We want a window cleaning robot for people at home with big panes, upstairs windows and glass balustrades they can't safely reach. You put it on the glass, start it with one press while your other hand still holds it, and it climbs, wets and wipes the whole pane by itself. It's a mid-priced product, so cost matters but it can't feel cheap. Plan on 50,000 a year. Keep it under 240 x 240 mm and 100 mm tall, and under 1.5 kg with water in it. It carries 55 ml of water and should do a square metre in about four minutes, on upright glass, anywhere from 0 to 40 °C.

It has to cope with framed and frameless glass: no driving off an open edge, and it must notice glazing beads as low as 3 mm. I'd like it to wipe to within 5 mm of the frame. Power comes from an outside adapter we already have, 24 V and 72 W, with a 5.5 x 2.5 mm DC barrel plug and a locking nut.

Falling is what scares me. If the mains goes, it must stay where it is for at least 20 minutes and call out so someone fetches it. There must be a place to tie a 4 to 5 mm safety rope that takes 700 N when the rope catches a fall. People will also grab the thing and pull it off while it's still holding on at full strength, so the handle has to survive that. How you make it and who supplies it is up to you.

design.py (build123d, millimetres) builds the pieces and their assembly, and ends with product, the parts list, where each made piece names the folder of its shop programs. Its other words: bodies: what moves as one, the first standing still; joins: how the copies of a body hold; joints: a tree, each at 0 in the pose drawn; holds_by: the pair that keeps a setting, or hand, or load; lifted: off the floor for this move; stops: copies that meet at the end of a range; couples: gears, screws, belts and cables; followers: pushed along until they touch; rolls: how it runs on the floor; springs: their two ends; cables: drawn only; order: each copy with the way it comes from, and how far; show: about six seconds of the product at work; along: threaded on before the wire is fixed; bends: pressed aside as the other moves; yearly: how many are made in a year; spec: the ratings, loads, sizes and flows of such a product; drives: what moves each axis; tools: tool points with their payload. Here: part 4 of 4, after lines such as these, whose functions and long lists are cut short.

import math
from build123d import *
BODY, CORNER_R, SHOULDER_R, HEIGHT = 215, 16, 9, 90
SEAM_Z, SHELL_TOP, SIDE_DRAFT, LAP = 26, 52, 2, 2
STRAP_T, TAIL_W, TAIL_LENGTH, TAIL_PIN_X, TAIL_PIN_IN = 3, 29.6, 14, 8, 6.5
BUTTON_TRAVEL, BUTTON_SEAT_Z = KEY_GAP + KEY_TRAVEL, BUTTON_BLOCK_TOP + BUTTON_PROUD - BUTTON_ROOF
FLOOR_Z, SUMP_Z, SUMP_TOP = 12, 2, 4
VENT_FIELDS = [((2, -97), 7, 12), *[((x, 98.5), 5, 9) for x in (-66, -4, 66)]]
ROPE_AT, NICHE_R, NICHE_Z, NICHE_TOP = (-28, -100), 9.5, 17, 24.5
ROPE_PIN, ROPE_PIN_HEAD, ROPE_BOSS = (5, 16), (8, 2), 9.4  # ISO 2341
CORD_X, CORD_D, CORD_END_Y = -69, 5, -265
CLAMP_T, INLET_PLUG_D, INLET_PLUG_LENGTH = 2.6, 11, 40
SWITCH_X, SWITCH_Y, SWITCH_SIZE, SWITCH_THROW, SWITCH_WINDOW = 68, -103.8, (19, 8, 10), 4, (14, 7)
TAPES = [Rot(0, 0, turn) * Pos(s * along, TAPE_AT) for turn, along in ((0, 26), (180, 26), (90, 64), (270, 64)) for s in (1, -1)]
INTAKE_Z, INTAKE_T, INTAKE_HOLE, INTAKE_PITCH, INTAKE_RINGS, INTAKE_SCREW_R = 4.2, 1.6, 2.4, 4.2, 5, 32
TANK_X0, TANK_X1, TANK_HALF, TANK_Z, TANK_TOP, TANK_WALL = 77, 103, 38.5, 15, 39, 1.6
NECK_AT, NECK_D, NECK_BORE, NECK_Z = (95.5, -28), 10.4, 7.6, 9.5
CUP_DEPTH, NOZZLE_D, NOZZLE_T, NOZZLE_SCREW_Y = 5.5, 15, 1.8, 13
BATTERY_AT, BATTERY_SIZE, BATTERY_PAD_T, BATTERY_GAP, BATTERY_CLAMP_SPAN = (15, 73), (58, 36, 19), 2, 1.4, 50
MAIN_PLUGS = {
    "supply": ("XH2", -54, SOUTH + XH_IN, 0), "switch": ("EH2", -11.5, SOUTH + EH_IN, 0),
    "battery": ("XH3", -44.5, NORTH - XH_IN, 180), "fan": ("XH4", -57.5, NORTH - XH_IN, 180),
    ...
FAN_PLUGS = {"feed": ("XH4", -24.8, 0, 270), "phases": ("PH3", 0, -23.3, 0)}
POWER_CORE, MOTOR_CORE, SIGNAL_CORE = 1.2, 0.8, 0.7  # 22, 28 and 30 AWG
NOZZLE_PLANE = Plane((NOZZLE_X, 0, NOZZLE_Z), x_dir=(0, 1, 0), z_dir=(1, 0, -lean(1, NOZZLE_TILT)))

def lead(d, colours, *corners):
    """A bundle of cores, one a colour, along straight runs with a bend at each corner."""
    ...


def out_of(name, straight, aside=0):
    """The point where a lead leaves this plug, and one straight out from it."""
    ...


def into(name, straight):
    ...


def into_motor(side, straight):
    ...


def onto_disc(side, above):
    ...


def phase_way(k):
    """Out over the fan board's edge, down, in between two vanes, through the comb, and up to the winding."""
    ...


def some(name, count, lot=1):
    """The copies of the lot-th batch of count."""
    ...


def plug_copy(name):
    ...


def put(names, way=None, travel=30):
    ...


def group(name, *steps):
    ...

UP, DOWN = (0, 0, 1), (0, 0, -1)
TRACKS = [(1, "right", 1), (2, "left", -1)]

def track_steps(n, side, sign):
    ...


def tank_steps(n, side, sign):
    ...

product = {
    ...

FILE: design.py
    # Rails: 24 V 3 A from the outside adapter through cord and fuse, or 14.8 V from the battery through its own fuse and diode, then the master switch, which cuts all drives.
    # The charger gives the battery 0.15 A. A converter makes 5 V 0.8 A for the speaker, a regulator 3.3 V 0.1 A for controller, radio and sensors.
    # Fan motor, 2 A and 3 A at the peak, 2,200 Hz: three-phase driver on the fan board; fan lead (supply, ground, speed, tacho) and three phase wires.
    # Track motors, 0.45 A each, and their encoders: two H-bridges on the main board, whose current outputs tell of a frame; one six-core lead each.
    # Atomisers: a half bridge and a resonant coil each, off the motor rail; speaker: the amplifier; two-core leads. Start button with its lamps, and four edge sensors: controller pins; four- and three-core leads.
    # The pressure and inertial sensors sit on the main board. There is no stop button: a pause must leave the fan running.
    "cables": [
        *lead(CORD_D, "black", (CORD_X, -92.5, SEAM_Z), (CORD_X, -140, SEAM_Z), (CORD_X, -230, INLET_PLUG_D / 2), (CORD_X, CORD_END_Y, INLET_PLUG_D / 2)),
        *lead(POWER_CORE, "red black", (CORD_X, -92.5, SEAM_Z), (CORD_X, -84, SEAM_Z), (-54, -84, 29.5), (-54, -101, 29.5), *into("supply", 8.6)),
        *lead(POWER_CORE, "red red", *out_of("switch", 10.5), (44, -101.8, 42), (56, -98, 39), (SWITCH_X, -82, 42), (SWITCH_X, -82, SEAM_Z), (SWITCH_X, SWITCH_Y + SWITCH_SIZE[1] + 3, SEAM_Z)),
        *lead(POWER_CORE, "red white black", *out_of("battery", 8), (-44, 4, 56.8), (3, 26, 56.8), (3, 46, 56.8), (3, 46, 27), (3, BATTERY_AT[1] - BATTERY_SIZE[1] / 2, 27)),
        *lead(POWER_CORE, "red black blue yellow", *out_of("fan", 6), *into("feed", 20.9)),
        *[core for k, colour in ((-1, "yellow"), (0, "blue"), (1, "red")) for core in lead(POWER_CORE, colour, *phase_way(k))],
        *lead(MOTOR_CORE, "red white black blue yellow green", *out_of("right motor", 12.2), *into_motor(0, 9)),
        *lead(MOTOR_CORE, "red white black blue yellow green", *out_of("left motor", 76), (-59, 77, 45), (-31.3, 77, 45.7), into_motor(1, 0)[1]),
        *lead(SIGNAL_CORE, "blue black", *out_of("right spray", 6.4), (46, -98.6, 46.5), (60, -95, 45), (88, -68, 45), (88, -30, 45), (99, -12, 44.5), *onto_disc(0, 8)),
        *lead(SIGNAL_CORE, "blue black", *out_of("left spray", 12), (-93.7, -24, 44.2), (-99, -12, 44.5), *onto_disc(1, 8)),
        *lead(SIGNAL_CORE, "red black", *out_of("speaker", 5.5), (-86.2, -24, 44.2), (-79.5, -13, 42.5), (-79.5, 70.5, 42.5), (-79.5, 70.5, 47.3)),
        *lead(SIGNAL_CORE, "red white black blue", *out_of("button", 6.5), (-88.2, -23, 44.2), (-81.5, -12, 44.2), (-81.5, 44, 47.6), (-60, 73.5, 47.6), (-38, 73.5, 47.9), *into("key", 6)),
        *lead(SIGNAL_CORE, "red green black", *out_of("corner 1", 8.5), (-90.1, 52, 44.2), (-64, 80.3, 42.5), (-56, 80.3, 44), (-44, 80.3, 44), (-22, 86, 44), (50, 86, 43), *into("sensor 1", 14)),
        *lead(SIGNAL_CORE, "red green black", *out_of("corner 2", 10.3), (-91.9, 60, 44.2), *into("sensor 2", 15)),
        *lead(SIGNAL_CORE, "red green black", *out_of("corner 3", 7), (-84, -99, 42), (-95, -84, 41), *into("sensor 3", 14)),
        *lead(SIGNAL_CORE, "red green black", *out_of("corner 4", 7.6), (46, -99.4, 44.4), (60, -96.5, 43), (84, -88, 41), *into("sensor 4", 14)),
    ],
    "order": [
        group("impeller", put("Impeller-1"), {**put("Impeller shroud-1", DOWN), "then": "weld, and balance in two planes to G6.3"}),
        group("fan board", put("Fan board-1"), put([plug_copy(name) for name in FAN_PLUGS], UP)),
        group("fan", put("Bearing tube-1"), put(["Bearing outer ring-1", "Bearing inner ring-1"], DOWN), put(["Bearing outer ring-2", "Bearing inner ring-2"], UP),
              put("Fan bracket-1", DOWN), put(some("Tube screw with nylon patch", 3), DOWN), put("Wave washer-1", UP), put(["Fan stator-1", "Fan rotor-1"], UP, 40),
              put("@fan board", UP), put(some("Fan board screw", 3), UP), put("@impeller", DOWN),
              {"put": ["Fan clip-1"], "path": [[-6, 0, 0], [0, 0, -15]]}),
        *[step for track in TRACKS for step in track_steps(*track)],
        *[tank_steps(*track) for track in TRACKS],
        *[group(f"corner board {n}", put(f"Corner board-{n}"), put([f"Photo interrupter-{n}", plug_copy(f"sensor {n}")], UP)) for n in range(1, 5)],
        group("main board", put("Main board-1"), put([plug_copy(name) for name in MAIN_PLUGS], UP), put("Port seal-1", DOWN)),
        group("battery clamp", put("Battery clamp-1"), put("Battery pad-2", DOWN)),
        group("button", put("Button-1"), put("Button face-1", UP)),
        group("button board", put("Button board-1"), put(["Key switch-1", "Key plunger-1"], UP), put(plug_copy("key"), UP)),
        group("top", put("Shell-1"), put("Speaker-1", DOWN, 40), put("@button board", DOWN, 40), put(some("Button board screw", 2), DOWN, 40), put("Cover-1", UP), put("Button spring-1", UP), put("@button", UP), put("Strap-1", UP),
              put(["Button block-1", "End block-1"], UP), put(some("Handle screw", 6), DOWN, 40)),
        group("pad plate", put("Pad plate-1"), put("Pad seal-1", UP)),
        group("pad", put("Pad-1"), put("Pad foam-1", UP), *[put([f"Loop tape-{n + 1}", f"Hook tape-{n + 1}"], UP) for n in range(len(TAPES))]),
        put("Chassis-1"), put("@fan", UP, 50), put("Motor cover-1", UP), put(some("Fan screw", 4), UP, 40),
        put(some("Track gasket", 2), UP, 60), put("@right track", UP, 60), put("@left track", UP, 60), put(some("Track screw", 4), UP, 50), put(some("Tie screw", 2), UP, 50),
        *[put(f"@corner board {n}", UP, 45) for n in range(1, 5)], put(some("Corner board screw", 4), UP, 45),
        put(some("Probe", 4), UP, 60), put(some("Probe spring", 4), UP, 60), put(some("Probe cap", 4), UP, 35), put(some("Cap screw", 4), UP),
        put([*some("Neck seal", 2), "Vent membrane-3", "Rope pin-1"], UP, 45), put("@right tank", UP, 50), put("@left tank", UP, 50), put(some("Tank screw", 4), UP),
        put(["Master switch-1", "Master switch knob-1"], UP, 40), put(["Grommet-1", "Inlet plug-1"], UP, 40), put("Cord clamp-1", UP), put(some("Cord screw", 2), UP, 35),
        put("@main board", UP), put(some("Main board screw", 4), UP),
        put("Battery pad-1", UP, 45), put("Battery-1", UP, 45), put("@battery clamp", UP), put(some("Battery screw", 2), UP),
        put("@top", UP, 45), put(some("Shell screw", 6), DOWN, 50),
        put("Intake plate-1", DOWN), put(some("Intake screw", 4), DOWN), put(some("Fill cap", 2), DOWN), put(some("Pad spring", 4), DOWN),
        put("@pad plate", DOWN), put(some("Pad plate screw", 4), DOWN), put("@pad", DOWN),
    ],
    "show": [
        {"move": {"button": BUTTON_TRAVEL}, "seconds": 0.3},
        {"move": {"button": 0, "fan": 720}, "light": True, "seconds": 0.7},
        {"move": {"roll": 190, "fan": 4320}, "seconds": 2.5, "steady": True},
        {"move": {"roll": 0, "fan": 7920}, "seconds": 2.5, "steady": True},
    ],
    "spec": {"size": [BODY, BODY, HEIGHT], "grams": 1300, "volts": 24, "watts": 72, "celsius": [0, 40],
             # The handle pulls it off the glass against full suction. The rope comes loose in the box, and is tied round its pin from outside;
             # it stops a fall: a jerk against the robot's own mass, given as a steady load
             "loads": [{"on": "Strap-1", "newtons": 130, "way": list(UP), "at": [0, 0, HEIGHT - STRAP_T]},
                       {"on": "Rope pin-1", "newtons": 700, "way": [0, -1, 0], "at": [ROPE_AT[0], ROPE_AT[1] + ROPE_PIN[0] / 2, (NICHE_Z + NICHE_TOP) / 2]}],
             "flows": [{"of": "air", "in": [INTAKE_PITCH, INTAKE_PITCH, SUMP_Z + 1], "out": [*VENT_FIELDS[0][0], FLOOR_Z + 1], "bore": 2},
                       {"of": "water", "in": [*NECK_AT, TANK_Z + 3], "out": list(NOZZLE_PLANE.offset(CUP_DEPTH + 3).origin), "bore": 0.4}]},
}
